We build RF matching networks that sit between a 13.56 MHz generator and a plasma chamber. We need a motorized variable vacuum capacitor that our controller can tune during a run.

1. Quantity: 3,000 a year.
2. Capacitance: 50 to 500 pF, the range our existing network is laid out for, in steps of 0.5 pF or finer. It must hold its setting with the drive unpowered.
3. Voltage: 7.2 kV peak in work, 12 kV peak on test.
4. Current: 80 A rms, continuous. There is no water or forced air; our metalwork keeps both terminals at 40 °C.
5. Mounting: the lower terminal bolts to a busbar with one M6 screw from below. The upper terminal is gripped by our strap, which closes on a 50 mm diameter.
6. Drive: our driver runs a two-phase stepper motor at 24 V and up to 1.2 A a phase, through a four-way 3.81 mm pluggable connector. It has no input for a position switch.
7. Isolation: at least 20 mm through air and 50 mm along surfaces between the live upper terminal and the motor's metal.
8. Life: 100,000 full sweeps, out and back.
9. Size: within a cylinder 70 mm in diameter and 235 mm long, motor included, lead apart. Mass at most 1.25 kg.
10. Handling: a 100 N sideways push at the middle of the motor must do no damage.
11. Service: the drive can be greased and the motor changed without opening the vacuum.
12. The maker is a vacuum-device shop. Small dedicated tools are acceptable, but its fitters cannot adjust electrodes by hand on each unit.

# The design

**Fitting 500 pF into 70 mm**

I start with electrode area. At 12 kV, a gap of about half a millimetre in vacuum sees some 25 kV/mm, which is as far as I want to go. Two flat discs 0.48 mm apart would need 500 × 0.48 / 0.00885 = 27,000 mm² for 500 pF, a disc 186 mm across. The area has to be folded.

Interleaved half-discs turning on a spindle are one way. At 50 mm diameter each gap gives under 1,000 mm², so I would need about 28 gaps, all set parallel, and a rotating shaft into a sealed vacuum. Concentric cans that slide into each other need only a straight stroke, and being round they need no angular setting. That suits fitters who cannot adjust each unit.

I use nine cans of 0.3 mm copper around a 36 mm moving core. Five are fixed and four move, with nine gaps of 0.48 mm. The facing circumferences add up to 1,208 mm, so capacitance changes by 0.00885 × 1,208 / 0.48 = 22.3 pF per mm. With 32 pF estimated for rims and envelope, an overlap of 0.5 to 21.5 mm gives 43 to 511 pF over a 21 mm stroke.

A 0.6 mm gap would ease the field to 20 kV/mm. In the same radial space it leaves seven gaps and 13.6 pF per mm, so the stroke grows to about 34 mm. The bellows grows with the stroke, from 71.5 to about 115 mm, and the product passes 235 mm. I stay with 0.48 mm and put the effort into centring.

**Moving a can inside a sealed vessel**

A shaft through a sliding seal would leak slowly into a vessel that is never pumped again. A metal bellows leaves nothing sliding in the vacuum. Mine is 316L, 32 mm outside and 22 mm inside, with 28 folds of 0.1 mm wall. It works between 57.3 and 78.3 mm long.

If it stood on top of the moving electrode, it would add 24 mm and use up the whole length allowance. So the carrier is a deep well: its outside is the innermost moving electrode and the bellows stands inside it.

Air inside the bellows pushes the electrode towards full overlap. On the 27 mm mean diameter that is 573 mm² × 0.101 MPa = 58 N. With the bellows' own spring force I estimate 30 to 112 N on the screw, always in the same direction, so thread backlash stays closed.

The bellows also carries the current. Stainless alone would overheat, so its vacuum side gets about 40 µm of copper, more than two skin depths when cold. The path over the folds is about 280 mm on an 85 mm circumference, some 3.2 mΩ, and at 80 A that is 20 W cold.

**Keeping the cans apart**

The fixed cans sit on one turned pilot on the base and the moving cans on the carrier's core, each with 0.03 mm of play. A ground 304L shaft, 13.97 mm in diameter, slides in 38 mm of bronze bore. Its 0.03 mm play becomes 0.04 mm at the far rims. A key stops the shaft turning, so the bellows is twisted by no more than the key's 0.06 mm of play.

The guide is bonded in, and with the screw out the nut's head rests on it and closes its bore. Without a passage the first grease would have to last the shaft's whole 4.2 km of travel, at some 160 °C. So the nut's two pin holes open onto a 0.8 mm chamfer round the shaft's end, whatever angle the nut is tightened to. From there a second keyway, opposite the first and without a key, takes grease down the bore, and two grooves round the shaft spread it. They sit 20 mm apart and travel 21 mm, so together they wipe 35 of the bore's 38 mm.

The envelope is two drawn copper cups with a 1.5 mm wall and an alumina ring between them, 63 mm outside and 25.5 mm long. Doubling the cup wall would add about 170 g and break the mass limit. A taller shield can, 53 mm across, rises 5.2 mm past the ceramic's lower end and keeps the field off that seal.

**Turning steps into picofarads**

An M6 × 1 screw in a bronze nut moves the shaft. At 200 steps a turn, one step is 0.11 pF. A 2 mm lead would still meet the resolution, but its lead angle of 6.8° exceeds the 6.6° friction angle of a greased thread (friction 0.1), so the air load could drive it back. At 1 mm the angle is 3.4°.

Raising 120 N takes about 0.075 N m at a friction of 0.15. A bought NEMA 17 motor holds 0.3 N m, four times that; its torque at tuning speed must be checked on the maker's curve. With no switch input, the controller homes against a stop: the nut's head meets the bearing housing at least capacitance and the guide at most. A full stall at low friction gives about 640 N, which the stops, housing, neck, bearing and circlips must carry; their strength is still to be worked out. A 608 bearing takes the thrust, so none reaches the motor.

The screw is live and the motor must not be. Between them goes a PEEK Oldham coupling 32.5 mm long, sliding on crossed tenons. The tenon tips are 27 mm apart. Four grooves, each 4 mm deep, stretch the surface path to 26 + 32 = 58 mm; a plain rod would give 26 mm and fail. The motor stands on a 76 mm moulded standoff of glass-filled PPS.

**How each family is made**

- Cans and cups are deep-drawn and pierced afterwards. Cup ends are lapped parallel because they set the stack's squareness.
- Base, carrier, shaft, neck, guide, nut, lead screw, hubs and housing are turned, with spigots that locate each brazed neighbour.
- The insulator is pressed, fired, ground on its ends and metallised, so it stays a plain ring.
- Braze rings are stamped and the 2 mm stainless plate is laser-cut and tapped.
- The bellows is hydroformed from thin tube, the pump tube and coupling are turned, and the cap is moulded.
- At 3,000 a year a mould pays for the standoff. It needs half a degree of draft and windows that open along the pull.
- Motor, bearing, circlips, key, screws, washers and plug are bought.

**Order of assembly**

The fixed set (base, lower cup, shield, cans) and the moving set (carrier, cans, shaft) are each brazed and electropolished. The moving set is lowered into the fixed one on a jig. Bellows, rings, insulator, upper cup, plate, neck and pump tube follow, and the furnace closes the envelope.

Guide, key and nut go in dry before pumping, because they must bear the air load from then on. After baking, high-voltage conditioning and pinch-off, the outside is silver-plated, a rubber cap is glued over the pinch, and the guide and nut are bonded. The guide's bore is then greased through the nut's pin holes, and the nut's own thread is greased for the screw. The bearing and screw go in as one unit, then the lower hub and coupling. The motor comes down already screwed to its standoff, with the coupling visible through the windows.

**Check against the brief**

- Quantity: the processes suit 3,000 a year.
- Range: not shown yet. I calculate 43 to 511 pF. The margins are only 7 pF at the bottom and 11 pF at the top, and both rest on the 32 pF estimate. Gaps just 0.01 mm wider take 10 pF off the top. The cans' tolerances must be worked out and the first units measured; if either end falls short, the stroke must grow.
- Step: met, 0.11 pF against 0.5 pF.
- Unpowered hold: met at rest; to be tested under vibration.
- Voltage: to be tested. The nominal field is 12 / 0.48 = 25 kV/mm. If centring errors reach the 0.1 mm I estimate, it becomes 31.6 kV/mm, past the 25 I wanted, and the cans' thin rims see more still. The rim field and the centring must be worked out before release, and the gap widened if they demand it. The 12 kV test sorts every unit.
- Current: to be tested, and the hardest point. I estimate about 400 °C in the bellows at its longest and 160 °C at the guide, hence a PFPE grease. Hot, the bellows may buckle sideways at about 1.3 bar against the 1 bar it carries.
- Mounting: the M6 screw fits, but its thread is in copper softened by the furnace, so the tightening torque is to be tested. The 50 mm band is there, but only about 4 mm of it is straight; the strap's contact is to be tested. I must ask the buyer for the strap's width, as a wider one needs a longer band, and for the busbar's thickness, which comes off the drawn screw's 8 mm of thread.
- Drive: met, two phases at 24 V and 1.2 A, four wires and the specified plug.
- Isolation: met, 27 mm and 58 mm against 20 mm and 50 mm. The lead must be tied clear of live metal.
- Life: not met on this estimate. I estimate a mean of about 110,000 sweeps for the bellows, which is little margin: fatigue life scatters, so many units would leak before 100,000. A thicker wall would tire sooner and a thinner one would buckle. Before release the bellows must become wider, its folds no deeper, with core, cans and envelope growing into the 7 mm of diameter and 120 g of mass still free. Cans 6 mm wider give 25.4 pF per mm, so the stroke shrinks from 21 to about 18 mm and the folds bend less; the 50 pF end must be recalculated, and the bellows must pass the life test. A bellows 6 mm wider also raises the air load from 58 to about 86 N, so its folds, its buckling and the force on the screw have to be worked out anew, and the upper cup's cone, 36 mm across at its top, must open up to clear it. The model does not yet have the wider bellows, core, cans and envelope. The nut slides some 70 km in that life and goes on the same test.
- Size: met, 63 mm by 211 mm including the terminal screw's head, within 70 mm by 235 mm.
- Mass: met, 1.13 kg of 1.25 kg.
- Side push: to be tested. The plate's overhanging corner sees about 94 MPa, under the 170 MPa yield of soft 304L. The standoff's foot sees about 30 MPa, which must be checked against the strength of hot PPS. The soft copper roof under the plate is the doubtful place: its stress must be calculated, and the roof thickened if it yields.
- Service: met. The motor, bearing and screw come off outside the vacuum. The guide stays in, and its bore is greased from above with a nozzle shaped like the nut's pin driver: one pin is hollow and feeds about 0.3 ml, the other is solid and closes the second hole.
- No hand adjustment: met. Pilots and the furnace jig set the electrodes.

design.py (build123d, millimetres) builds the pieces and their assembly, and ends with product, the parts list, where each made piece names the folder of its shop programs. Its other words: bodies: what moves as one, the first standing still; joins: how the copies of a body hold; joints: a tree, each at 0 in the pose drawn; flexible: thin and springy; stops: copies that meet at the end of a range; couples: gears, screws, belts and cables; springs: their two ends; order: each copy with the way it comes from, and how far; show: about six seconds of the product at work; stands: false if it is held, hung or bolted down; mounted: what a wall, door or bench holds; slack: loose by nature, but captive; along: threaded on before the wire is fixed; part_of: the larger machine; yearly: how many are made in a year; spec: the ratings, loads, sizes and flows of such a product; harnesses: wires and cables with their ends, holds and runs, cut to length; fills: oil, gas, sand, potting or vacuum in a vessel, not drawn.

FILE: design.py
"""Motorized variable vacuum capacitor, 50 to 500 pF, 12 kV test, 7.2 kV working."""
from math import atan2, degrees, pi, radians, tan

from build123d import *


# Envelope
WALL = 1.5
BRAZE_GAP, PILOT_PLAY = 0.06, 0.03  # on the diameter; the closer fit centres the electrodes
EDGE, FIELD_R = 0.3, 1  # broken edges; rounded ones in the electric field
BASE_D, BASE_H, BASE_FLAT_D, BASE_CONE_D, BASE_CONE_H = 45, 3, 28, 42, 1.5
BOSS_D, BOSS_H, TABLE_D, TABLE_H, CAN_PILOT_D = 12, 15, 38, 5, 28  # the fixed cans stand on the table
TERMINAL_M, TERMINAL_TAP, TERMINAL_DRILL = 6, 9.5, 12  # M6 terminal thread
TERMINAL_HEAD_D, TERMINAL_HEAD_H, TERMINAL_L = 10, 3.9, 8  # ISO 1207 M6
CUP_D, LOWER_H, LOWER_R = 60, 30, 3.6
UPPER_H, SHOULDER_Z, SHOULDER_R, BAND_D, BAND_Z, CONE_Z, CONE_TOP_D = 31, 9, 6, 50, 11.5, 18, 36
BAND_R, CONE_R, TOP_R = 2.4, 3.6, 3
INSULATOR_D, INSULATOR_H = 63, 25.5
INSULATOR_BORE, INSULATOR_EDGE = 55, 0.5
RING_D, RING_BORE, RING_T = 61, CUP_D - 2 * WALL, 0.3  # soft copper between cup and ceramic, brazed on both faces
PLATE_W, PLATE_R = 42, 3
PLATE_T = 2  # thick enough to tap M4
PLATE_HOLE = 22.2
PUMP_Z = 24
PUMP_TUBE_D, PUMP_BORE, PUMP_TUBE_L = 6, 3, 45  # stock tube, as long as it goes on the pump
PUMP_D, PUMP_IN, PUMP_COLLAR_H, PUMP_WAIST_L, PINCH_Z, PUMP_L = 4.2, 2, 2, 9, 3.5, 6.5
CAP_D, CAP_H = 8.5, 8
CAP_BORE, CAP_TOP = 6.1, 1.2
CONE_ANGLE = degrees(atan2((BAND_D - CONE_TOP_D) / 2, UPPER_H - CONE_Z))
PUMP_PORT = Pos(BAND_D / 2 - (PUMP_Z - CONE_Z) * tan(radians(CONE_ANGLE)), 0, PUMP_Z) * Rot(0, 90 - CONE_ANGLE, 0)

# Electrodes: concentric drawn cans, counted outward from the carrier's core; odd ones are fixed, even ones move
STROKE, LIFT = 21, 10.5
CANS, CAN_T, CAN_R, RIM_R, GAP, CORE_D = 9, 0.3, 0.9, 0.14, 0.48, 36
OVERLAP, TIP_GAP = 21.5, 1.5  # at most capacitance
CAN_D = {n: CORE_D + 2 * n * (GAP + CAN_T) for n in range(1, CANS + 1)}
CAN_H = {n: OVERLAP + TIP_GAP + (n + 1) // 2 * CAN_T for n in CAN_D}  # the bottoms lie on each other, the rims are level
CAN_HOLE = {n: CAN_PILOT_D if n % 2 else CORE_D for n in CAN_D}
SHIELD_D, SHIELD_H = 53, 33.5  # the outermost fixed can keeps the field off the lower ceramic seal
CAN_PILOT_H = TABLE_H + CAN_T + CAN_H[CANS] - OVERLAP - TIP_GAP
FACING = sum(pi * (d - 2 * CAN_T - GAP) for d in CAN_D.values())
STRAY_PF = 32  # rims, shield and envelope
PICOFARADS = [round(STRAY_PF + 0.008854 * FACING * mesh / GAP) for mesh in (OVERLAP - STROKE, OVERLAP)]

# Slide
CARRIER_D, CARRIER_T, WELL_D, WELL_FLOOR, SOCKET_D = 46, 2, 33.5, 2, 18
CARRIER_Z = CAN_H[CANS - 1] - WELL_FLOOR
BELLOWS_D, BELLOWS_BORE, BELLOWS_FREE, CUFF_L = 32, 22, 71.5, 2.5
SPIGOT_D = BELLOWS_BORE - BRAZE_GAP  # on neck and shaft, for the bellows' cuffs
NECK_D, NECK_H, NECK_FLOOR, NECK_M = 31.2, 10, 2, 26  # centres the standoff; M26 x 1
NECK_SPIGOT = PLATE_T + WALL + CUFF_L
GUIDE_D, GUIDE_BORE, GUIDE_L, GUIDE_PLAY = 19.5, 14, 53, 0.03  # greased
GUIDE_FLANGE_D, GUIDE_FLANGE_H, GUIDE_HEAD_D, GUIDE_HEAD_H = 24, 2, 20.5, 6
CHAMBER_D, GUIDE_VENT_Z, NOTCH_H = 17, -10, 3  # the nut's head travels in the guide's chamber
KEY_W, KEY_L, KEY_Z, KEY_TIGHT = 3, 12, -23, 0.04  # DIN 6885 A, pressed in against a setting mandrel
KEYWAY_W, KEYWAY_DEPTH, KEYWAY_L, KEY_CLEAR = 3.06, 1.2, 38, 0.15
SLOTS_Z = [KEY_Z, GUIDE_HEAD_H - NOTCH_H + KEY_L / 2]
SHAFT_D = GUIDE_BORE - GUIDE_PLAY
SHAFT_TAP, SHAFT_DRILL = 15, 31
GREASE_EDGE, GREASE_GROOVE_DEPTH, GREASE_GROOVE_W, GREASE_GROOVES_Z = 0.8, 0.5, 1.5, (-15, -35)  # on the shaft, fed through the nut's pin holes
BELL_D, BELL_H, RECESS_D, RECESS_H = 19, 10.5, 15, 8.5  # the shaft's end goes over the terminal's boss
NUT_HEAD_D, NUT_HEAD_H, NUT_M, NUT_L, NUT_PIN_D, NUT_PINS = 16.5, 3, 10, 13, 2, 12.5  # M10 x 1
RELIEF_W, RELIEF_DEPTH = 2, 0.7

# Drive
SCREW_M, PITCH, ENGAGED = 6, 1, 11  # M6 lead screw, greased; the fine threads have the same pitch
BEARING_BORE, BEARING_RACE, BEARING_D, BEARING_W = 8, 12.5, 22, 7  # bearing 608
JOURNAL_L, COLLAR_D, COLLAR_H, DRIVE_D, DRIVE_L, FLAT_DEPTH, FLAT_L = 9, 11, 1.5, 5, 9.5, 0.5, 7.5
SHAFT_GROOVE_D, SHAFT_GROOVE_W, SHAFT_CLIP_T = 7.6, 0.9, 0.8  # DIN 471 8
BORE_GROOVE_D, BORE_GROOVE_W, BORE_CLIP_T = 23, 1.1, 1  # DIN 472 22
HOUSING_D, HOUSING_THREAD, HOUSING_RIM, VENT_D = 27, 5, 3, 3
LEDGE_BORE, LEDGE_Z, LEDGE_T = 15, 7, 4.5
VENT_Z = LEDGE_Z + LEDGE_T / 2
SEAT_Z = LEDGE_Z + LEDGE_T
STOP_Z = GUIDE_FLANGE_H + LEDGE_Z - NUT_HEAD_H - STROKE
HOUSING_H = SEAT_Z + BEARING_W + HOUSING_RIM
SCREW_L = BEARING_W + LEDGE_T + STROKE + ENGAGED

# Oldham coupling: a ribbed insulator that slides on the crossed tenons of two hubs
HUB_D, HUB_H, DRIVE_PLAY, SET_M, SET_L = 17, 6, 0.02, 3, 6
SLOT_W, SLOT_H, TENON_H, TENON_PLAY, TENON_LEAD, END_FLOAT = 7, 3.2, 3, 0.05, 0.5, 0.5
TENON_W = SLOT_W - TENON_PLAY
COUPLING_L, GROOVES, GROOVE_D, GROOVE_W, GROOVE_PITCH = 32.5, 4, 9, 3.5, 6
GROOVES_Z = [(COUPLING_L - GROOVE_W) / 2 + (k - (GROOVES - 1) / 2) * GROOVE_PITCH for k in range(GROOVES)]

# Standoff and motor
DRAFT = 0.5
SLOPE = tan(radians(DRAFT))
STANDOFF_H, TUBE_D, TUBE_BORE = 76, 39, 31.5
FOOT_W, FOOT_T, FOOT_R, PAD_D, PAD_H, FOOT_PITCH, FOOT_M = 44, 6, 4, 7, 0.5, 35.5, 4
HEAD_T, HEAD_R, MOTOR_SEAT_W, MOTOR_SEAT_H = 5, 3, 36.5, 0.5
WINDOW_H, PILLAR_W, ROOT_R = 14.5, 19, 1
RIB, FOOT_HOLE, MOTOR_HOLE = 2, 4.5, 3.4
HEAD_Z = STANDOFF_H - MOTOR_SEAT_H - HEAD_T
ROOT_Z = PAD_H + FOOT_T - FOOT_W / 2 * SLOPE
CEILING_Z = STANDOFF_H - HEAD_T
MOTOR_W, MOTOR_PITCH, MOTOR_M, PILOT_D, PILOT_H, MOTOR_SHAFT_D = 42, 31, 3, 22, 2, 5  # NEMA 17
MOTOR_SHAFT_L, MOTOR_FLAT_L, MOTOR_TAP = 16, 12, 4.5
MOTOR_CORNER, FRONT_H, STACK_H, REAR_H, LAMINATION = 3.7, 8.5, 22, 8.5, 0.5
HOOD_W, HOOD_OUT, HOOD_H, HOOD_DROP = 22, 8.5, 14.5, 0.5
SOCKET_W, SOCKET_T, SOCKET_L, SOCKET_OUT = 17.5, 5.8, 7, 3  # JST EH, six ways

PLUG_PITCH, PLUG_WAYS, PLUG_T, PLUG_H, PLUG_NOSE = 3.81, 4, 11, 9, 6.5  # pluggable screw terminal
LEAD_BARE, LEAD_SLEEVE, LEAD_DROP = 14, 75, 55  # free lengths, and how far the loop hangs

# Fasteners: heads as (diameter, height), rings as (outside, bore, thickness)
FOOT_SCREW_L, FOOT_HEAD, MOTOR_SCREW_L, MOTOR_HEAD = 12, (7, 2.6), 10, (5.6, 2.4)  # JIS B 1111 M4, ISO 14583 M3
WASHER_T, FOOT_SPRING_T, MOTOR_SPRING_T = 0.5, 0.9, 0.8
FOOT_WASHER, MOTOR_WASHER = (8, 4.3, WASHER_T), (6, 3.2, WASHER_T)  # ISO 7092
FOOT_SPRING, MOTOR_SPRING = (7.1, 4.1, FOOT_SPRING_T), (5.7, 3.1, MOTOR_SPRING_T)  # DIN 127
SHAFT_CLIP, BORE_CLIP = (10.6, SHAFT_GROOVE_D, SHAFT_CLIP_T), (BORE_GROOVE_D, 18, BORE_CLIP_T)
SHAFT_LUGS, BORE_LUGS = (3.1, 10.9), (4.1, 18.7)  # diameter and pitch circle

# Heights in the product
Z_BASE = TERMINAL_HEAD_H
Z_LOWER = Z_BASE + BASE_H
Z_TABLE = Z_BASE + TABLE_H
Z_INSULATOR = Z_LOWER + LOWER_H + RING_T
Z_UPPER = Z_INSULATOR + INSULATOR_H + RING_T
Z_PLATE = Z_UPPER + UPPER_H
Z_NECK = Z_PLATE + PLATE_T
Z_ROOF = Z_PLATE - WALL
Z_FIXED = Z_TABLE + CAN_T + CAN_H[CANS]
Z_MOVING = Z_FIXED - OVERLAP + LIFT
Z_WELL = Z_MOVING + WELL_FLOOR
Z_GUIDE = Z_NECK + NECK_FLOOR
Z_NUT = Z_GUIDE + STOP_Z + LIFT
Z_HOUSING = Z_GUIDE + GUIDE_FLANGE_H
Z_BEARING = Z_HOUSING + SEAT_Z
Z_SCREW = Z_BEARING + BEARING_W
Z_COUPLING = Z_SCREW + COLLAR_H + HUB_H
Z_MOTOR = Z_NECK + STANDOFF_H
Z_TOP = Z_MOTOR + FRONT_H + STACK_H + REAR_H
Z_HOOD = Z_TOP - HOOD_DROP - HOOD_H
Y_SOCKET = -(MOTOR_W + HOOD_OUT) / 2
SOCKET_AT = Vector(0, Y_SOCKET, Z_HOOD - SOCKET_OUT)
PLUG_AT = SOCKET_AT + (12, -14, -18)
BELLOWS_L = Z_ROOF - Z_WELL
SHAFT_L = Z_NUT - Z_MOVING

UP = (Align.CENTER, Align.CENTER, Align.MIN)
CUT = Mode.SUBTRACT


def rod(d, z0, z1, mode=Mode.ADD):
    """A cylinder on the axis, from z0 up to z1."""
    with Locations((0, 0, z0)):
        Cylinder(d / 2, z1 - z0, align=UP, mode=mode)


def rims(body, *places):
    """The round edges at these (diameter, height)."""
    circles = body.edges().filter_by(GeomType.CIRCLE)
    return [e for e in circles for d, z in places if abs(2 * e.radius - d) < 0.1 and (e.arc_center - Vector(0, 0, z)).length < 0.01]


def side_hole(d, z):
    """A radial hole from the axis out along +x."""
    with Locations(Pos(0, 0, z) * Rot(0, 90, 0)):
        Cylinder(d / 2, CUP_D / 2, align=UP, mode=CUT)


def ring(d, bore, h):
    with BuildPart() as body:
        rod(d, 0, h)
        Hole(bore / 2)
    return body.part


def make_base():
    with BuildPart() as base:
        Cone(BASE_FLAT_D / 2, BASE_CONE_D / 2, BASE_CONE_H, align=UP)
        rod(BASE_D, BASE_CONE_H, BASE_H)
        rod(TABLE_D - BRAZE_GAP, BASE_H, TABLE_H)
        rod(CAN_PILOT_D - PILOT_PLAY, TABLE_H, CAN_PILOT_H)
        rod(BOSS_D, BASE_H, BOSS_H)
        chamfer(rims(base, (BASE_D, BASE_CONE_H), (TABLE_D, TABLE_H)), EDGE)
        fillet(rims(base, (BOSS_D, BOSS_H)), FIELD_R)
        rod(TERMINAL_M, 0, TERMINAL_TAP, CUT)
        rod(TERMINAL_M - PITCH, 0, TERMINAL_DRILL, CUT)
    return base.part


def lower_form(inset):
    """The lower cup's outside as a solid, or its inside at an inset of one wall."""
    with BuildPart() as form:
        rod(CUP_D - 2 * inset, inset, LOWER_H)
        fillet(rims(form, (CUP_D - 2 * inset, inset)), LOWER_R - inset)
    return form.part


def make_lower_cup():
    with BuildPart() as cup:
        add(lower_form(0))
        add(lower_form(WALL), mode=CUT)
        Hole(TABLE_D / 2)
    return cup.part


def upper_form(inset):
    """The upper cup's outside as a solid, or its inside at an inset of one wall."""
    with BuildPart() as form:
        with BuildSketch(Plane.XZ) as section:
            Polygon((-5, -5), (CUP_D / 2, -5), (CUP_D / 2, SHOULDER_Z), (BAND_D / 2, BAND_Z), (BAND_D / 2, CONE_Z),
                    (CONE_TOP_D / 2, UPPER_H), (-5, UPPER_H), align=None)
            for z, radius in ((SHOULDER_Z, SHOULDER_R), (BAND_Z, BAND_R), (CONE_Z, CONE_R), (UPPER_H, TOP_R)):
                fillet([v for v in section.vertices() if v.X > 0 and abs(v.Y - z) < 0.01], radius)
            if inset:
                offset(amount=-inset)
            Rectangle(CUP_D, UPPER_H + 1, align=Align.MIN, mode=Mode.INTERSECT)
        revolve()
    return form.part


def make_upper_cup():
    with BuildPart() as cup:
        add(upper_form(0))
        add(upper_form(WALL), mode=CUT)
        Hole(BELLOWS_BORE / 2)
        with Locations(PUMP_PORT):
            Cylinder(PUMP_D / 2, 4 * WALL, mode=CUT)
    return cup.part


def make_insulator():
    with BuildPart() as insulator:
        add(ring(INSULATOR_D, INSULATOR_BORE, INSULATOR_H))
        chamfer(insulator.edges().filter_by(GeomType.CIRCLE), INSULATOR_EDGE)
    return insulator.part


def make_braze_ring():
    return ring(RING_D, RING_BORE, RING_T)


def make_plate():
    with BuildPart() as plate:
        with BuildSketch():
            RectangleRounded(PLATE_W, PLATE_W, PLATE_R)
        extrude(amount=PLATE_T)
        Hole(PLATE_HOLE / 2)
        with GridLocations(FOOT_PITCH, FOOT_PITCH, 2, 2):
            Hole(FOOT_M / 2)
    return plate.part


def make_neck():
    with BuildPart() as neck:
        rod(NECK_D, 0, NECK_H)
        rod(SPIGOT_D, -NECK_SPIGOT, 0)
        Hole(GUIDE_D / 2)
        rod(NECK_M, NECK_FLOOR, NECK_H, CUT)
        rod(NECK_M + EDGE, NECK_FLOOR, NECK_FLOOR + RELIEF_W, CUT)
        chamfer(rims(neck, (NECK_D, NECK_H), (GUIDE_D, NECK_FLOOR), (SPIGOT_D, -NECK_SPIGOT)), EDGE)
    return neck.part


def open_tube():
    """The pump tube before it is pinched off in its waist."""
    with BuildPart() as tube:
        rod(PUMP_D - BRAZE_GAP, -PUMP_IN, 0)
        rod(PUMP_TUBE_D, 0, PUMP_TUBE_L)
        add(Pos(0, 0, PUMP_COLLAR_H) * ring(CAP_D, PUMP_D, PUMP_WAIST_L), mode=CUT)
        Hole(PUMP_BORE / 2)
    return tube.part


def make_pump_tube():
    with BuildPart() as tube:
        add(open_tube())
        split(bisect_by=Plane.XY.offset(PINCH_Z), keep=Keep.BOTTOM)
        for d, top, wide, thick, mode in ((PUMP_D, PUMP_L, 5.9, 1, Mode.ADD), (PUMP_BORE, PUMP_L - 0.8, 4.2, 0.2, CUT)):  # cold-welded pinch
            with BuildSketch(Plane.XY.offset(PINCH_Z)):
                Circle(d / 2)
            with BuildSketch(Plane.XY.offset(top)):
                Ellipse(wide / 2, thick / 2)
            loft(mode=mode)
    return tube.part


def make_cap():
    with BuildPart() as cap:
        rod(CAP_D, 0, CAP_H)
        fillet(rims(cap, (CAP_D, CAP_H)), 1)
        rod(CAP_BORE, 0, CAP_H - CAP_TOP, CUT)
    return cap.part


def can_form(d, height, inset):
    """A can's outside as a solid, or its inside at an inset of one wall; the rim is at z = 0."""
    with BuildPart() as form:
        rod(d - 2 * inset, inset - height, 0)
        fillet(rims(form, (d - 2 * inset, inset - height)), CAN_R - inset)
    return form.part


def can(d, height, hole):
    with BuildPart() as body:
        add(can_form(d, height, 0))
        add(can_form(d, height, CAN_T), mode=CUT)
        Hole(hole / 2)
        fillet(rims(body, (d, 0), (d - 2 * CAN_T, 0)), RIM_R)
    return body.part


def make_can(n):
    return can(CAN_D[n], CAN_H[n], CAN_HOLE[n])


def make_shield_can():
    return can(SHIELD_D, SHIELD_H, CAN_PILOT_D)


def make_carrier():
    top = CARRIER_Z + CARRIER_T
    with BuildPart() as carrier:
        rod(CORE_D - PILOT_PLAY, -WELL_FLOOR, CARRIER_Z)
        rod(CARRIER_D, CARRIER_Z, top)
        rod(WELL_D, 0, top, CUT)
        Hole(SOCKET_D / 2)
        fillet(rims(carrier, (CORE_D, -WELL_FLOOR), (CARRIER_D, top), (WELL_D, top)), FIELD_R)
    return carrier.part


def make_bellows():
    return ring(BELLOWS_D, BELLOWS_BORE, BELLOWS_L)  # the room that its folds and its two cuffs take


def make_shaft():
    shoulder = WELL_FLOOR - SHAFT_L
    with BuildPart() as shaft:
        rod(SOCKET_D - PILOT_PLAY, -SHAFT_L, shoulder)
        rod(SPIGOT_D, shoulder, shoulder + CUFF_L)
        rod(BELL_D, shoulder, BELL_H - SHAFT_L)
        rod(SHAFT_D, shoulder, 0)
        chamfer(rims(shaft, (SHAFT_D, 0)), GREASE_EDGE)
        chamfer(rims(shaft, (SPIGOT_D, shoulder + CUFF_L)), EDGE)
        rod(RECESS_D, -SHAFT_L, RECESS_H - SHAFT_L, CUT)
        fillet(rims(shaft, (RECESS_D, -SHAFT_L)), FIELD_R)
        rod(NUT_M, -SHAFT_TAP, 0, CUT)
        rod(NUT_M - PITCH, -SHAFT_DRILL, 0, CUT)
        for side in (1, -1):  # the key runs in the first; the second takes grease down the guide's bore
            with BuildSketch(Plane.YZ.offset(side * GUIDE_BORE / 2)):
                SlotOverall(2 * KEYWAY_L, KEYWAY_W, rotation=90)
            extrude(amount=-side * KEYWAY_DEPTH, mode=CUT)
        for z in GREASE_GROOVES_Z:  # they spread it round the shaft
            add(Pos(0, 0, z) * ring(BELL_D, SHAFT_D - 2 * GREASE_GROOVE_DEPTH, GREASE_GROOVE_W), mode=CUT)
    return shaft.part


def make_guide():
    with BuildPart() as guide:
        rod(GUIDE_D - GUIDE_PLAY, -GUIDE_L, 0)
        rod(GUIDE_FLANGE_D, 0, GUIDE_FLANGE_H)
        rod(GUIDE_HEAD_D - GUIDE_PLAY, GUIDE_FLANGE_H, GUIDE_HEAD_H)
        Hole(GUIDE_BORE / 2)
        rod(CHAMBER_D, STOP_Z, GUIDE_HEAD_H, CUT)
        chamfer(rims(guide, (GUIDE_D, -GUIDE_L), (GUIDE_HEAD_D, GUIDE_HEAD_H), (CHAMBER_D, GUIDE_HEAD_H)), EDGE)
        side_hole(VENT_D, GUIDE_VENT_Z)  # the bellows breathes here
        with BuildSketch(Plane.YZ):  # the key's seat, and a notch to hold the guide by while the nut is tightened
            with Locations([(0, z) for z in SLOTS_Z]):
                SlotCenterToCenter(KEY_L - KEY_W, KEY_W - KEY_TIGHT, rotation=90)
        extrude(amount=GUIDE_D, mode=CUT)
    return guide.part


def make_nut():
    with BuildPart() as nut:
        rod(NUT_HEAD_D, 0, NUT_HEAD_H)
        rod(NUT_M - 2 * RELIEF_DEPTH, -RELIEF_W, 0)
        rod(NUT_M, -NUT_L, -RELIEF_W)
        chamfer(rims(nut, (NUT_M, -NUT_L)), RELIEF_DEPTH)
        Hole(SCREW_M / 2)
        with PolarLocations(NUT_PINS / 2, 2):  # for a pin driver, and for the grease nozzle
            Hole(NUT_PIN_D / 2)
    return nut.part


def make_lead_screw():
    with BuildPart() as screw:
        rod(SCREW_M, -SCREW_L, -JOURNAL_L - RELIEF_W)
        rod(SCREW_M - 2 * RELIEF_DEPTH, -JOURNAL_L - RELIEF_W, -JOURNAL_L)
        rod(BEARING_BORE, -JOURNAL_L, 0)
        rod(COLLAR_D, 0, COLLAR_H)
        rod(DRIVE_D - DRIVE_PLAY, COLLAR_H, DRIVE_L)
        chamfer(rims(screw, (SCREW_M, -SCREW_L)), RELIEF_DEPTH)
        chamfer(rims(screw, (BEARING_BORE, -JOURNAL_L), (DRIVE_D, DRIVE_L)), EDGE)
        add(Pos(0, 0, -BEARING_W - SHAFT_GROOVE_W) * ring(COLLAR_D, SHAFT_GROOVE_D, SHAFT_GROOVE_W), mode=CUT)
        with Locations((DRIVE_D - FLAT_DEPTH, 0, DRIVE_L - FLAT_L)):
            Box(DRIVE_D, DRIVE_D, FLAT_L, align=UP, mode=CUT)
    return screw.part


def make_bearing_housing():
    with BuildPart() as housing:
        rod(NECK_M, 0, HOUSING_THREAD)
        rod(NECK_M - 2 * RELIEF_DEPTH, HOUSING_THREAD, HOUSING_THREAD + RELIEF_W)
        rod(HOUSING_D, HOUSING_THREAD + RELIEF_W, HOUSING_H)
        Hole(LEDGE_BORE / 2)
        rod(GUIDE_HEAD_D, 0, LEDGE_Z, CUT)
        rod(BEARING_D, SEAT_Z, HOUSING_H, CUT)
        rod(BORE_GROOVE_D, SEAT_Z + BEARING_W, SEAT_Z + BEARING_W + BORE_GROOVE_W, CUT)
        chamfer(rims(housing, (NECK_M, 0)), RELIEF_DEPTH)
        chamfer(rims(housing, (GUIDE_HEAD_D, 0), (HOUSING_D, HOUSING_H), (BEARING_D, HOUSING_H)), EDGE)
        side_hole(VENT_D, VENT_Z)  # vent, and hold for a hook spanner
    return housing.part


def make_coupling():
    with BuildPart() as coupling:
        rod(HUB_D, 0, COUPLING_L)
        for z in GROOVES_Z:  # they lengthen the creepage path
            add(Pos(0, 0, z) * ring(2 * HUB_D, GROOVE_D, GROOVE_W), mode=CUT)
        with Locations(Pos(0, 0, 0), Pos(0, 0, COUPLING_L) * Rot(0, 0, 90)):
            Box(2 * HUB_D, SLOT_W, 2 * SLOT_H, mode=CUT)
    return coupling.part


def make_hub():
    with BuildPart() as hub:
        rod(HUB_D, -HUB_H, TENON_H)
        chamfer(rims(hub, (HUB_D, -HUB_H)), EDGE)
        with BuildSketch(Plane.YZ) as section:
            Rectangle(TENON_W, 2 * TENON_H)
            chamfer(section.vertices(), TENON_LEAD)
            Rectangle(2 * HUB_D, 2 * HUB_H, align=(Align.CENTER, Align.MAX))
        extrude(amount=HUB_D, both=True, mode=Mode.INTERSECT)
        Hole(DRIVE_D / 2)
        chamfer(rims(hub, (DRIVE_D, -HUB_H)), EDGE)
        side_hole(SET_M, -HUB_H / 2)
    return hub.part


def flange(width, thickness, radius):
    """A square flange, drafted both ways from the parting plane y = 0."""
    with BuildPart() as body:
        with BuildSketch(Plane.XZ):
            Rectangle(width, thickness, align=(Align.CENTER, Align.MIN))
        extrude(amount=width / 2, taper=DRAFT)
        fillet(body.edges().filter_by(Axis.Z).group_by(Axis.Y)[0], radius)
        mirror(about=Plane.XZ)
    return body.part


def standoff_outside():
    with BuildPart() as body:
        rod(TUBE_D, ROOT_Z, CEILING_Z)
        rod(TUBE_D + 3 * ROOT_R, ROOT_Z - 1, ROOT_Z)
        fillet(rims(body, (TUBE_D, ROOT_Z)), ROOT_R)
        for side in (1, -1):  # corner windows
            with BuildSketch(Plane.XZ.offset(side * TUBE_D / 2)):
                with Locations((0, HEAD_Z)), GridLocations(PILLAR_W + TUBE_D, 0, 2, 1):
                    Rectangle(TUBE_D, 2 * WINDOW_H)
            extrude(amount=-side * (TUBE_D - PILLAR_W) / 2, taper=DRAFT, mode=CUT)
        add(Pos(0, 0, PAD_H) * flange(FOOT_W, FOOT_T, FOOT_R))
        add(Pos(0, 0, HEAD_Z) * flange(MOTOR_W, HEAD_T, HEAD_R))
        with BuildSketch(Plane.XY.offset(STANDOFF_H)):
            RectangleRounded(MOTOR_SEAT_W, MOTOR_SEAT_W, (MOTOR_SEAT_W - MOTOR_PITCH) / 2)
        extrude(amount=-2 * MOTOR_SEAT_H)
        with GridLocations(FOOT_PITCH, FOOT_PITCH, 2, 2):
            rod(PAD_D, 0, 2 * PAD_H)
    return body.part


def make_standoff():
    with BuildPart() as standoff:
        add(standoff_outside())
        Cone(TUBE_BORE / 2, TUBE_BORE / 2 - CEILING_Z * SLOPE, CEILING_Z, align=UP, mode=CUT)
        rod(PILOT_D + 0.2, CEILING_Z, STANDOFF_H, CUT)
        with GridLocations(FOOT_PITCH, FOOT_PITCH, 2, 2):
            rod(FOOT_HOLE, 0, PAD_H + FOOT_T, CUT)
        with GridLocations(MOTOR_PITCH, MOTOR_PITCH, 2, 2):
            rod(MOTOR_HOLE, HEAD_Z, STANDOFF_H, CUT)
        with BuildSketch():  # both flanges are cored from their seats
            RectangleRounded(FOOT_W - 2 * RIB, FOOT_W - 2 * RIB, FOOT_R - RIB)
            Circle(TUBE_BORE / 2 + RIB, mode=CUT)
            with GridLocations(FOOT_PITCH, FOOT_PITCH, 2, 2):
                Circle(FOOT_HOLE / 2 + RIB, mode=CUT)
        extrude(amount=PAD_H + FOOT_T / 2, mode=CUT)
        add(Pos(0, 0, STANDOFF_H - RIB) * ring(MOTOR_SEAT_W - 1.5 * RIB, PILOT_D + 2 * RIB, RIB), mode=CUT)
    return standoff.part


def motor_slice(height, inset=0):
    with BuildPart() as body:
        Box(MOTOR_W - 2 * inset, MOTOR_W - 2 * inset, height, align=UP)
        chamfer(body.edges().filter_by(Axis.Z), MOTOR_CORNER)
    return body.part


def make_motor_front():
    with BuildPart() as cap:
        add(motor_slice(FRONT_H))
        rod(PILOT_D, -PILOT_H, 0)
        Hole(MOTOR_SHAFT_D / 2 + 0.03)
        with GridLocations(MOTOR_PITCH, MOTOR_PITCH, 2, 2):
            rod(MOTOR_M, 0, MOTOR_TAP, CUT)
    return cap.part


def make_motor_stack():
    with BuildPart() as stack:
        add(motor_slice(STACK_H, inset=0.1))
        sheet = motor_slice(0.8 * LAMINATION)
        with Locations([(0, 0, k * LAMINATION) for k in range(round(STACK_H / LAMINATION))]):
            add(sheet)
    return stack.part


def make_motor_rear():
    tie_screw, seat = pan_screw(MOTOR_M, 2, 5.6, 2.4), REAR_H - 2.6
    with BuildPart() as cap:
        add(motor_slice(REAR_H))
        chamfer(cap.edges().group_by(Axis.Z)[-1], 0.5)
        rod(9, REAR_H - 2, REAR_H, CUT)  # bearing opening and tie screws
        with GridLocations(MOTOR_PITCH, MOTOR_PITCH, 2, 2):
            rod(6.4, seat, REAR_H, CUT)
            add(Pos(0, 0, seat) * tie_screw)
    return cap.part


def make_motor_shaft():
    with BuildPart() as shaft:
        rod(MOTOR_SHAFT_D - DRIVE_PLAY / 2, -MOTOR_SHAFT_L, FRONT_H - 0.1)
        with Locations((MOTOR_SHAFT_D - FLAT_DEPTH, 0, -MOTOR_SHAFT_L)):
            Box(MOTOR_SHAFT_D, MOTOR_SHAFT_D, MOTOR_FLAT_L, align=UP, mode=CUT)
    return shaft.part


def make_motor_hood():
    with BuildPart() as hood:
        Box(HOOD_W, HOOD_OUT, HOOD_H, align=UP)
        fillet([e for e in hood.edges() if e.center().Z > 0 and e.center().Y < HOOD_OUT / 4], 0.6)
        Box(SOCKET_W, SOCKET_T, SOCKET_L - SOCKET_OUT, align=UP, mode=CUT)
    return hood.part


def make_motor_socket():
    with BuildPart() as socket:
        Box(SOCKET_W, SOCKET_T, SOCKET_L, align=UP)
        Box(SOCKET_W - 1.6, SOCKET_T - 1.6, SOCKET_L - 1.8, align=UP, mode=CUT)
        Box(12, SOCKET_T, 2, align=UP, mode=CUT)
    return socket.part


def make_lead_plug():
    with BuildPart() as plug:
        Box(PLUG_WAYS * PLUG_PITCH + 0.8, PLUG_T, PLUG_H, align=UP)
        with GridLocations(PLUG_PITCH, 0, PLUG_WAYS, 1):
            with Locations((0, 1.5, PLUG_H)):
                Box(PLUG_PITCH - 0.6, 5, PLUG_NOSE, align=UP)
            with Locations(Pos(0, -PLUG_T / 2, PLUG_H / 2) * Rot(90, 0, 0)):
                Cylinder(1.4, 4, mode=CUT)
            Box(2.6, 3.5, 4, mode=CUT)
    return plug.part


def pan_screw(d, length, head_d, head_h):
    with BuildPart() as screw:
        rod(head_d, 0, head_h)
        fillet(rims(screw, (head_d, head_h)), 0.6 * head_h)
        rod(d, -length, 0)
        chamfer(rims(screw, (d, -length)), 0.12 * d)
        for plane in (Plane.XZ, Plane.YZ):
            with BuildSketch(plane):
                Polygon((0, 0.1 * head_h), (0.55 * d, head_h), (-0.55 * d, head_h), align=None)
            extrude(amount=0.11 * d, both=True, mode=CUT)
    return screw.part


def make_terminal_screw():
    with BuildPart() as screw:
        rod(TERMINAL_HEAD_D, 0, TERMINAL_HEAD_H)
        fillet(rims(screw, (TERMINAL_HEAD_D, TERMINAL_HEAD_H)), 1)
        rod(TERMINAL_M, -TERMINAL_L, 0)
        with Locations((0, 0, TERMINAL_HEAD_H)):
            Box(TERMINAL_HEAD_D, 1.6, 3.2, mode=CUT)
    return screw.part


def make_motor_screw():
    head_d, head_h = MOTOR_HEAD
    with BuildPart() as screw:
        rod(head_d, 0, head_h)
        fillet(rims(screw, MOTOR_HEAD), 0.5 * head_h)
        rod(MOTOR_M, -MOTOR_SCREW_L, 0)
        with BuildSketch(Plane.XY.offset(head_h)):  # hexalobular 10: an L-key reaches between the flanges
            Circle(1.4)
            with PolarLocations(1.5, 6):
                Circle(0.5, mode=CUT)
        extrude(amount=-head_h / 2, mode=CUT)
    return screw.part


def make_set_screw():
    with BuildPart() as screw:
        rod(SET_M, -SET_L, 0)
        chamfer(rims(screw, (SET_M, -SET_L)), 0.4)
        with BuildSketch():
            RegularPolygon(SET_M / 4, 6, major_radius=False)
        extrude(amount=-2, mode=CUT)
    return screw.part


def make_key():
    with BuildPart() as key:
        with BuildSketch(Plane.YZ):
            SlotOverall(KEY_L, KEY_W, rotation=90)
        extrude(amount=KEY_W)
    return key.part


def split_ring(d, bore, h, gap=0.5):
    with BuildPart() as body:
        add(ring(d, bore, h))
        with Locations((d / 2, 0, 0)):
            Box(d, gap, h, align=UP, mode=CUT)
    return body.part


def circlip(d, bore, h, lug_d, lug_circle):
    with BuildPart() as clip:
        add(split_ring(d, bore, h, lug_circle / 2))
        with PolarLocations(lug_circle / 2, 2, -30, 120):
            rod(lug_d, 0, h)
            Hole(lug_d / 5)
    return clip.part

FOOT_SEATS = [Pos(0, 0, Z_NECK + PAD_H + FOOT_T - FOOT_PITCH / 2 * SLOPE) * p for p in GridLocations(FOOT_PITCH, FOOT_PITCH, 2, 2)]
MOTOR_SEATS = [Pos(0, 0, Z_NECK + HEAD_Z + MOTOR_PITCH / 2 * SLOPE) * p * Rot(180, 0, 0) for p in GridLocations(MOTOR_PITCH, MOTOR_PITCH, 2, 2)]
TO_WINDOW, CROSSWISE, FLIP = Rot(0, 0, -45), Rot(0, 0, 45), Rot(180, 0, 0)
HUB_SEATS = [Pos(0, 0, Z_COUPLING) * CROSSWISE, Pos(0, 0, Z_COUPLING + COUPLING_L + END_FLOAT) * TO_WINDOW * FLIP]
SET_SEATS = [seat * Pos(DRIVE_D / 2 - FLAT_DEPTH + SET_L, 0, -HUB_H / 2) * Rot(0, 90, 0) for seat in HUB_SEATS]

if __name__ == "__main__":
    assembly = Compound(children=[
        Pos(0, 0, Z_BASE) * make_base(),  # Base-1
        Pos(0, 0, Z_LOWER) * make_lower_cup(),  # Lower cup-1
        Pos(0, 0, Z_FIXED) * make_can(1),  # Fixed can 1-1
        Pos(0, 0, Z_MOVING) * FLIP * make_can(2),  # Moving can 2-1
        Pos(0, 0, Z_FIXED) * make_can(3),  # Fixed can 3-1
        Pos(0, 0, Z_MOVING) * FLIP * make_can(4),  # Moving can 4-1
        Pos(0, 0, Z_FIXED) * make_can(5),  # Fixed can 5-1
        Pos(0, 0, Z_MOVING) * FLIP * make_can(6),  # Moving can 6-1
        Pos(0, 0, Z_FIXED) * make_can(7),  # Fixed can 7-1
        Pos(0, 0, Z_MOVING) * FLIP * make_can(8),  # Moving can 8-1
        Pos(0, 0, Z_FIXED) * make_can(9),  # Fixed can 9-1
        Pos(0, 0, Z_TABLE + SHIELD_H) * make_shield_can(),  # Shield can-1
        Pos(0, 0, Z_WELL) * make_carrier(),  # Carrier-1
        Pos(0, 0, Z_WELL) * make_bellows(),  # Bellows-1
        Pos(0, 0, Z_NUT) * make_shaft(),  # Shaft-1
        *[Pos(0, 0, z - RING_T) * make_braze_ring() for z in (Z_INSULATOR, Z_UPPER)],  # Braze ring
        Pos(0, 0, Z_INSULATOR) * make_insulator(),  # Insulator-1
        Pos(0, 0, Z_UPPER) * make_upper_cup(),  # Upper cup-1
        Pos(0, 0, Z_UPPER) * PUMP_PORT * make_pump_tube(),  # Pump tube-1
        Pos(0, 0, Z_UPPER) * PUMP_PORT * make_cap(),  # Cap-1
        Pos(0, 0, Z_PLATE) * make_plate(),  # Plate-1
        Pos(0, 0, Z_NECK) * make_neck(),  # Neck-1
        Pos(0, 0, Z_GUIDE) * make_guide(),  # Guide-1
        Pos(GUIDE_BORE / 2 - KEYWAY_DEPTH + KEY_CLEAR, 0, Z_GUIDE + KEY_Z) * make_key(),  # Key-1
        Pos(0, 0, Z_NUT) * make_nut(),  # Nut-1
        Pos(0, 0, Z_HOUSING) * make_bearing_housing(),  # Bearing housing-1
        Pos(0, 0, Z_BEARING) * ring(BEARING_D, BEARING_RACE + 0.1, BEARING_W),  # Bearing outer-1
        Pos(0, 0, Z_BEARING) * ring(BEARING_RACE, BEARING_BORE, BEARING_W),  # Bearing inner-1
        Pos(0, 0, Z_SCREW) * circlip(*BORE_CLIP, *BORE_LUGS),  # Bore circlip-1
        Pos(0, 0, Z_BEARING - SHAFT_CLIP_T) * circlip(*SHAFT_CLIP, *SHAFT_LUGS),  # Shaft circlip-1
        Pos(0, 0, Z_SCREW) * CROSSWISE * make_lead_screw(),  # Lead screw-1
        Pos(0, 0, Z_COUPLING) * CROSSWISE * make_coupling(),  # Coupling-1
        *[seat * make_hub() for seat in HUB_SEATS],  # Hub
        *[seat * make_set_screw() for seat in SET_SEATS],  # Set screw
        Pos(0, 0, Z_NECK) * make_standoff(),  # Standoff-1
        *[seat * ring(*FOOT_WASHER) for seat in FOOT_SEATS],  # Foot washer
        *[seat * Pos(0, 0, WASHER_T) * split_ring(*FOOT_SPRING) for seat in FOOT_SEATS],  # Foot spring washer
        *[seat * Pos(0, 0, WASHER_T + FOOT_SPRING_T) * pan_screw(FOOT_M, FOOT_SCREW_L, *FOOT_HEAD) for seat in FOOT_SEATS],  # Foot screw
        Pos(0, 0, Z_MOTOR) * make_motor_front(),  # Motor front-1
        Pos(0, 0, Z_MOTOR + FRONT_H) * make_motor_stack(),  # Motor stack-1
        Pos(0, 0, Z_TOP - REAR_H) * make_motor_rear(),  # Motor rear-1
        Pos(0, 0, Z_MOTOR) * TO_WINDOW * make_motor_shaft(),  # Motor shaft-1
        Pos(0, Y_SOCKET, Z_HOOD) * make_motor_hood(),  # Motor hood-1
        Pos(SOCKET_AT) * make_motor_socket(),  # Motor socket-1
        *[seat * ring(*MOTOR_WASHER) for seat in MOTOR_SEATS],  # Motor washer
        *[seat * Pos(0, 0, WASHER_T) * split_ring(*MOTOR_SPRING) for seat in MOTOR_SEATS],  # Motor spring washer
        *[seat * Pos(0, 0, WASHER_T + MOTOR_SPRING_T) * make_motor_screw() for seat in MOTOR_SEATS],  # Motor screw
        Pos(0, 0, Z_BASE) * FLIP * make_terminal_screw(),  # Terminal screw-1
        Pos(PLUG_AT) * make_lead_plug(),  # Lead plug-1
    ])


def thread(male, d, z0, z1, pitch=PITCH, x=0, y=0):
    return {"male": male, "d": d, "pitch": pitch, "from": [x, y, z0], "to": [x, y, z1]}


def made(folder, material, finish, *threads, **more):
    return {"folder": folder, "material": material, "finish": finish, "threads": list(threads), **more}


def fasten(joint, lift):
    """Washers and screws come in from both sides, between the standoff's flanges."""
    return [{"put": [f"{joint} {part}-{n}" for n in pair], "path": [[0, 0, lift], [side * MOTOR_W, 0, 0]]}
            for part in ("washer", "spring washer", "screw") for pair, side in (((1, 2), -1), ((3, 4), 1))]


def put(copies, way, travel):
    return {"put": copies, "from": way, "travel": travel}


def brazed_stack(seat, cans):
    """The cans are brazed bottom on bottom, centred by the pilot that passes through them all."""
    return [[copy, under, "braze"] for copy, under in zip(cans, [seat, *cans])]


COPPER, STAINLESS, SILVER = "copper OFHC", "stainless steel 304L", "#cbb394 metal"  # silver plate tarnishes to pale gold
YELLOW_ZINC, NICKEL = "brass", "chrome"
MOTOR = "stepper motor NEMA 17, 42 x 39, D-cut shaft 5 x 16, 1.8 deg, 0.3 Nm, 24 V 1.2 A 6 W"  # 24 V feeds its current-limiting driver
MOTOR_PARTS = [f"Motor {part}-1" for part in ("front", "stack", "rear", "hood", "socket", "shaft")]
CAN_NAMES = {n: f"{'Fixed' if n % 2 else 'Moving'} can {n}" for n in reversed(CAN_D)}
FIXED_CANS = ["Shield can-1", *[f"{name}-1" for n, name in CAN_NAMES.items() if n % 2]]
MOVING_CANS = [f"{name}-1" for n, name in CAN_NAMES.items() if not n % 2]
ABOVE, BELOW, WINDOW = [0, 0, 1], [0, 0, -1], [1, -1, 0]
PORT = [1, 0, tan(radians(CONE_ANGLE))]
LOOP = [[p.X, p.Y, SOCKET_AT.Z - share * LEAD_DROP] for p, share in ((SOCKET_AT, 0.8), ((SOCKET_AT + PLUG_AT) / 2, 1), (PLUG_AT, 0.8))]
MOST, LEAST = LIFT * 360 / PITCH, (LIFT - STROKE) * 360 / PITCH  # motor angles at most and least capacitance

product = {
    "name": "Motorized variable vacuum capacitor",
    "yearly": 3000,
    "pieces": {
        "Base": made("base", COPPER, SILVER, thread(False, TERMINAL_M, 0, TERMINAL_TAP)),
        "Lower cup": made("lower_cup", COPPER, SILVER),
        "Upper cup": made("upper_cup", COPPER, SILVER),
        "Insulator": made("insulator", "ceramic Al2O3", "#e9e9ee glaze"),
        "Braze ring": made("braze_ring", COPPER, SILVER),
        **{name: made(f"can_{n}", COPPER, "copper") for n, name in CAN_NAMES.items()},
        "Shield can": made("shield_can", COPPER, "copper"),
        "Carrier": made("carrier", COPPER, "copper"),
        "Bellows": made("bellows", "stainless steel 316L", "copper"),
        "Shaft": made("shaft", STAINLESS, "stainless steel", thread(False, NUT_M, 0, -SHAFT_TAP)),
        "Plate": made("plate", STAINLESS, SILVER, *[thread(False, FOOT_M, PLATE_T, 0, 0.7, s.position.X, s.position.Y) for s in FOOT_SEATS]),
        "Neck": made("neck", STAINLESS, SILVER, thread(False, NECK_M, NECK_H, NECK_FLOOR + RELIEF_W)),
        "Pump tube": made("pump_tube", COPPER, "copper", set=True),  # open until the envelope is pumped
        "Cap": made("cap", "rubber EPDM", "black rubber"),
        "Guide": made("guide", "phosphor bronze", "bronze"),
        "Nut": made("nut", "phosphor bronze", "bronze", thread(True, NUT_M, -RELIEF_W, -NUT_L), thread(False, SCREW_M, NUT_HEAD_H, -NUT_L)),
        "Lead screw": made("lead_screw", "stainless steel 303", "stainless steel", thread(True, SCREW_M, -JOURNAL_L - RELIEF_W, -SCREW_L)),
        "Bearing housing": made("bearing_housing", "aluminium 6061-T6", "aluminium", thread(True, NECK_M, HOUSING_THREAD, 0)),
        "Coupling": made("coupling", "PEEK", "#c2b49a plastic"),
        "Hub": made("hub", "stainless steel 303", "stainless steel"),
        "Standoff": made("standoff", "PPS-GF40", "#a3937c plastic"),
        "Key": {"bought": "parallel key DIN 6885 A 3 x 3 x 12", "material": "steel", "finish": "steel"},
        "Bearing outer": {"bought": "BEARING 608"},
        "Bearing inner": {"bought": "BEARING 608"},
        "Bore circlip": {"bought": "circlip DIN 472 22 x 1", "material": "spring steel", "finish": "blackened steel", "flexible": True},
        "Shaft circlip": {"bought": "circlip DIN 471 8 x 0.8", "material": "spring steel", "finish": "blackened steel", "flexible": True},
        "Set screw": {"bought": "ISO4026 M3x6"},
        "Foot washer": {"bought": "small washer ISO 7092 M4", "material": "steel", "finish": YELLOW_ZINC},
        "Foot spring washer": {"bought": "spring washer DIN 127 M4", "material": "spring steel", "finish": YELLOW_ZINC},
        "Foot screw": {"bought": "cross-recess pan head screw JIS B 1111 M4x12", "material": "steel", "finish": YELLOW_ZINC, "threads": [thread(True, FOOT_M, 0, -FOOT_SCREW_L, 0.7)]},
        "Motor washer": {"bought": "small washer ISO 7092 M3", "material": "steel", "finish": YELLOW_ZINC},
        "Motor spring washer": {"bought": "spring washer DIN 127 M3", "material": "spring steel", "finish": YELLOW_ZINC},
        "Motor screw": {"bought": "hexalobular pan head screw ISO 14583 M3x10", "material": "steel", "finish": YELLOW_ZINC, "threads": [thread(True, MOTOR_M, 0, -MOTOR_SCREW_L, 0.5)]},
        "Terminal screw": {"bought": "slotted cheese head screw ISO 1207 M6x8", "material": "brass", "finish": NICKEL, "threads": [thread(True, TERMINAL_M, 0, -TERMINAL_L)]},
        "Lead plug": {"bought": "pluggable screw terminal plug, 4 ways, 3.81 mm", "material": "PA6", "finish": "#4c9f62 plastic", "grams": 3},
        "Motor front": {"bought": MOTOR, "material": "aluminium", "finish": "aluminium", "grams": 30,
                        "threads": [thread(False, MOTOR_M, 0, MOTOR_TAP, 0.5, s.position.X, s.position.Y) for s in MOTOR_SEATS]},
        "Motor stack": {"bought": MOTOR, "material": "steel", "finish": "black paint", "grams": 210},
        "Motor rear": {"bought": MOTOR, "material": "aluminium", "finish": "aluminium", "grams": 30},
        "Motor shaft": {"bought": MOTOR, "material": "steel", "finish": "stainless steel", "grams": 4},
        "Motor hood": {"bought": MOTOR, "material": "PA6", "finish": "#2b2b2e plastic", "grams": 2},
        "Motor socket": {"bought": MOTOR, "material": "PA6", "finish": "white plastic", "grams": 1},
    },
    "bodies": {
        "frame": [],
        "rotor": ["Motor shaft-1", "Coupling-1", "Hub-1", "Hub-2", "Set screw-1", "Set screw-2", "Lead screw-1", "Bearing inner-1", "Shaft circlip-1"],
        "plug": ["Lead plug-1"],
        "slide": ["Nut-1", "Shaft-1", "Carrier-1", *MOVING_CANS],
    },
    "joins": [  # the silver-copper filler of the brazes is no piece of its own
        ["Lower cup-1", "Base-1", "braze"], *brazed_stack("Base-1", FIXED_CANS), *brazed_stack("Carrier-1", MOVING_CANS),
        ["Shaft-1", "Carrier-1", "braze"], ["Neck-1", "Upper cup-1", "braze"],
        ["Bellows-1", "Neck-1", "braze"], ["Bellows-1", "Upper cup-1", "braze"],  # the lower cuff is brazed to shaft and carrier likewise: it is the spring's moving end
        ["Braze ring-1", "Lower cup-1", "braze"], ["Insulator-1", "Braze ring-1", "braze"], ["Braze ring-2", "Insulator-1", "braze"],
        ["Upper cup-1", "Braze ring-2", "braze"], ["Plate-1", "Upper cup-1", "braze"], ["Neck-1", "Plate-1", "braze"],
        ["Pump tube-1", "Upper cup-1", "braze"], ["Key-1", "Guide-1", "press"],
        ["Cap-1", "Pump tube-1", "glue"],  # adhesive fills the cap round the pinch
        ["Guide-1", "Neck-1", "glue"], ["Nut-1", "Shaft-1", "glue"],  # retaining compound, wicked in after the bake
        ["Bearing housing-1", "Neck-1", "glue"], ["Set screw-1", "Hub-1", "glue"], ["Set screw-2", "Hub-2", "glue"],  # thread locker
    ],
    "joints": [
        {"name": "motor", "type": "hinge", "on": "frame", "moves": "rotor", "at": [0, 0, Z_BEARING], "axis": ABOVE, "range": [LEAST, MOST]},
        {"name": "electrode", "type": "slide", "on": "frame", "moves": "slide", "at": [0, 0, Z_GUIDE], "axis": ABOVE, "range": [-LIFT, STROKE - LIFT]},
        {"name": "lead", "type": "ball", "on": "frame", "moves": "plug", "at": PLUG_AT, "axis": ABOVE, "slack": True},
    ],
    "couples": [{"follows": "electrode", "drive": "motor", "ratio": -PITCH / 360, "between": ["Nut-1", "Lead screw-1"]}],
    "stops": [{"joint": "electrode", "at": -LIFT, "between": ["Nut-1", "Guide-1"]},
              {"joint": "electrode", "at": STROKE - LIFT, "between": ["Nut-1", "Bearing housing-1"]}],  # the driver homes here, slowly and at half its current
    "springs": [{"copy": "Bellows-1", "from": ["slide", [0, 0, Z_WELL]], "to": ["frame", [0, 0, Z_ROOF]]}],  # it pushes and pulls; the air in it adds 58 N downward
    "harnesses": [{
        "name": "Motor lead",
        "ends": {"motor": {"on": "Motor socket-1", "by": "JST EH 6", "at": SOCKET_AT, "out": BELOW, "row": [1, 0, 0]},
                 "driver": {"drawn": "Lead plug-1", "by": "pluggable 3.81 4", "at": PLUG_AT, "out": BELOW, "row": [1, 0, 0]}},
        "holds": {"a": {"at": SOCKET_AT - (0, 0, LEAD_BARE + 2), "along": BELOW}, "b": {"at": PLUG_AT - (0, 0, LEAD_BARE - 0.2), "along": ABOVE}},
        "runs": [["motor", LEAD_BARE, "a"], {"via": ["a", LEAD_SLEEVE, *LOOP, "b"], "cover": "sleeve"}, ["b", LEAD_BARE, "driver"]],
        "wires": [[net, f"motor.{pin}", f"driver.{n}", f"AWG24 {colour}", 1.2]
                  for n, (net, pin, colour) in enumerate((("A+", 1, "blue"), ("A-", 3, "white"), ("B+", 4, "yellow"), ("B-", 6, "green")), 1)],
    }],
    "order": [
        {"group": "envelope", "steps": [  # the lapped stack stands square; a jig holds neck and shaft on the base's axis
            {"group": "fixed", "steps": [{"put": ["Base-1"]}, put(["Lower cup-1"], ABOVE, 20), *[put([copy], ABOVE, 40) for copy in FIXED_CANS]]},
            {"group": "moving", "steps": [{"put": ["Carrier-1"]}, *[put([copy], BELOW, 30) for copy in MOVING_CANS], put(["Shaft-1"], ABOVE, 30)]},
            {"put": ["@fixed"]}, put(["@moving"], ABOVE, 35), put(["Bellows-1"], ABOVE, 85),  # both sets come brazed and electropolished
            put(["Braze ring-1"], ABOVE, 85), put(["Insulator-1"], ABOVE, 85), put(["Braze ring-2"], ABOVE, 60),
            put(["Upper cup-1"], ABOVE, 60), put(["Plate-1"], ABOVE, 30), put(["Neck-1"], ABOVE, 30), put(["Pump tube-1"], PORT, 15)]},
        {"put": ["@envelope"]},
        {"group": "guide", "steps": [{"put": ["Guide-1"]}, put(["Key-1"], [1, 0, 0], 10)]},
        put(["@guide"], ABOVE, 70), put(["Nut-1"], ABOVE, 30),  # dry, before pumping: they centre the slide and bear the air load
        put(["Cap-1"], PORT, 15),  # after pumping, baking, conditioning at high voltage, pinching off and plating
        {"group": "spindle", "steps": [
            {"put": ["Lead screw-1"]}, put(["Bearing inner-1", "Bearing outer-1"], BELOW, 45), put(["Shaft circlip-1"], BELOW, 40),
            put(["Bearing housing-1"], BELOW, 50), put(["Bore circlip-1"], ABOVE, 15)]},
        put(["@spindle"], ABOVE, 35),
        put(["Hub-1"], ABOVE, 12), put(["Set screw-1"], [1, 1, 0], 15), put(["Coupling-1"], ABOVE, 10),
        {"group": "drive", "steps": [{"put": MOTOR_PARTS}, put(["Hub-2"], BELOW, 12), put(["Set screw-2"], WINDOW, 15),
                                     put(["Standoff-1"], BELOW, 20), *fasten("Motor", -MOTOR_SCREW_L)]},
        put(["@drive"], ABOVE, 72), *fasten("Foot", FOOT_SCREW_L),  # the windows show the tenon entering its slot
        put(["Terminal screw-1"], BELOW, 12), put(["Lead plug-1"], [0, -1, 0], 20),  # the plug comes wired on its lead
    ],
    "show": [{"move": {"motor": LEAST}, "seconds": 1.5}, {"move": {"motor": MOST}, "seconds": 3}, {"move": {"motor": 0}, "seconds": 1.5}],
    "fills": [{"in": "Lower cup-1", "of": "vacuum", "litres": 0.13}],
    "stands": False, "mounted": ["Base-1", "Upper cup-1"], "part_of": "RF matching network",  # by the terminal screw and a strap
    "spec": {
        "picofarads": PICOFARADS, "kv_test": 12, "kv_working": 7.2, "volts": 24, "watts": 6, "mbar": 1e-6, "range_c": [10, 100],
        "vacuum": ["Base-1", "Lower cup-1", "Upper cup-1", "Insulator-1", "Bellows-1", "Carrier-1", "Pump tube-1",
                   "Braze ring-1", "Braze ring-2", "Shaft-1", "Neck-1", *FIXED_CANS, *MOVING_CANS],
        "size": [INSULATOR_D, None, Z_TOP], "grams": 1130,
        "flows": [{"of": "air", "bar": 0, "in": [0, GUIDE_D / 2, Z_WELL + BELL_H + 2], "out": [HOUSING_D / 2 - 1, 0, Z_HOUSING + VENT_Z]}],  # the bellows breathes
        "mates": [["Standoff-1", "NEMA 17 mount", [0, 0, Z_MOTOR], ABOVE], ["Base-1", "M6", [0, 0, Z_BASE], BELOW]],
        "work": [{"drive": "motor", "by": "motor", "out": "electrode", "travel": STROKE, "newtons": 120, "rated": 300}],
        "loads": [{"joint": "electrode", "newtons": 120}, {"joint": "motor", "newton_metres": 0.3},
                  {"on": "Motor stack-1", "newtons": 100, "way": [1, 0, 0]}],
    },
}
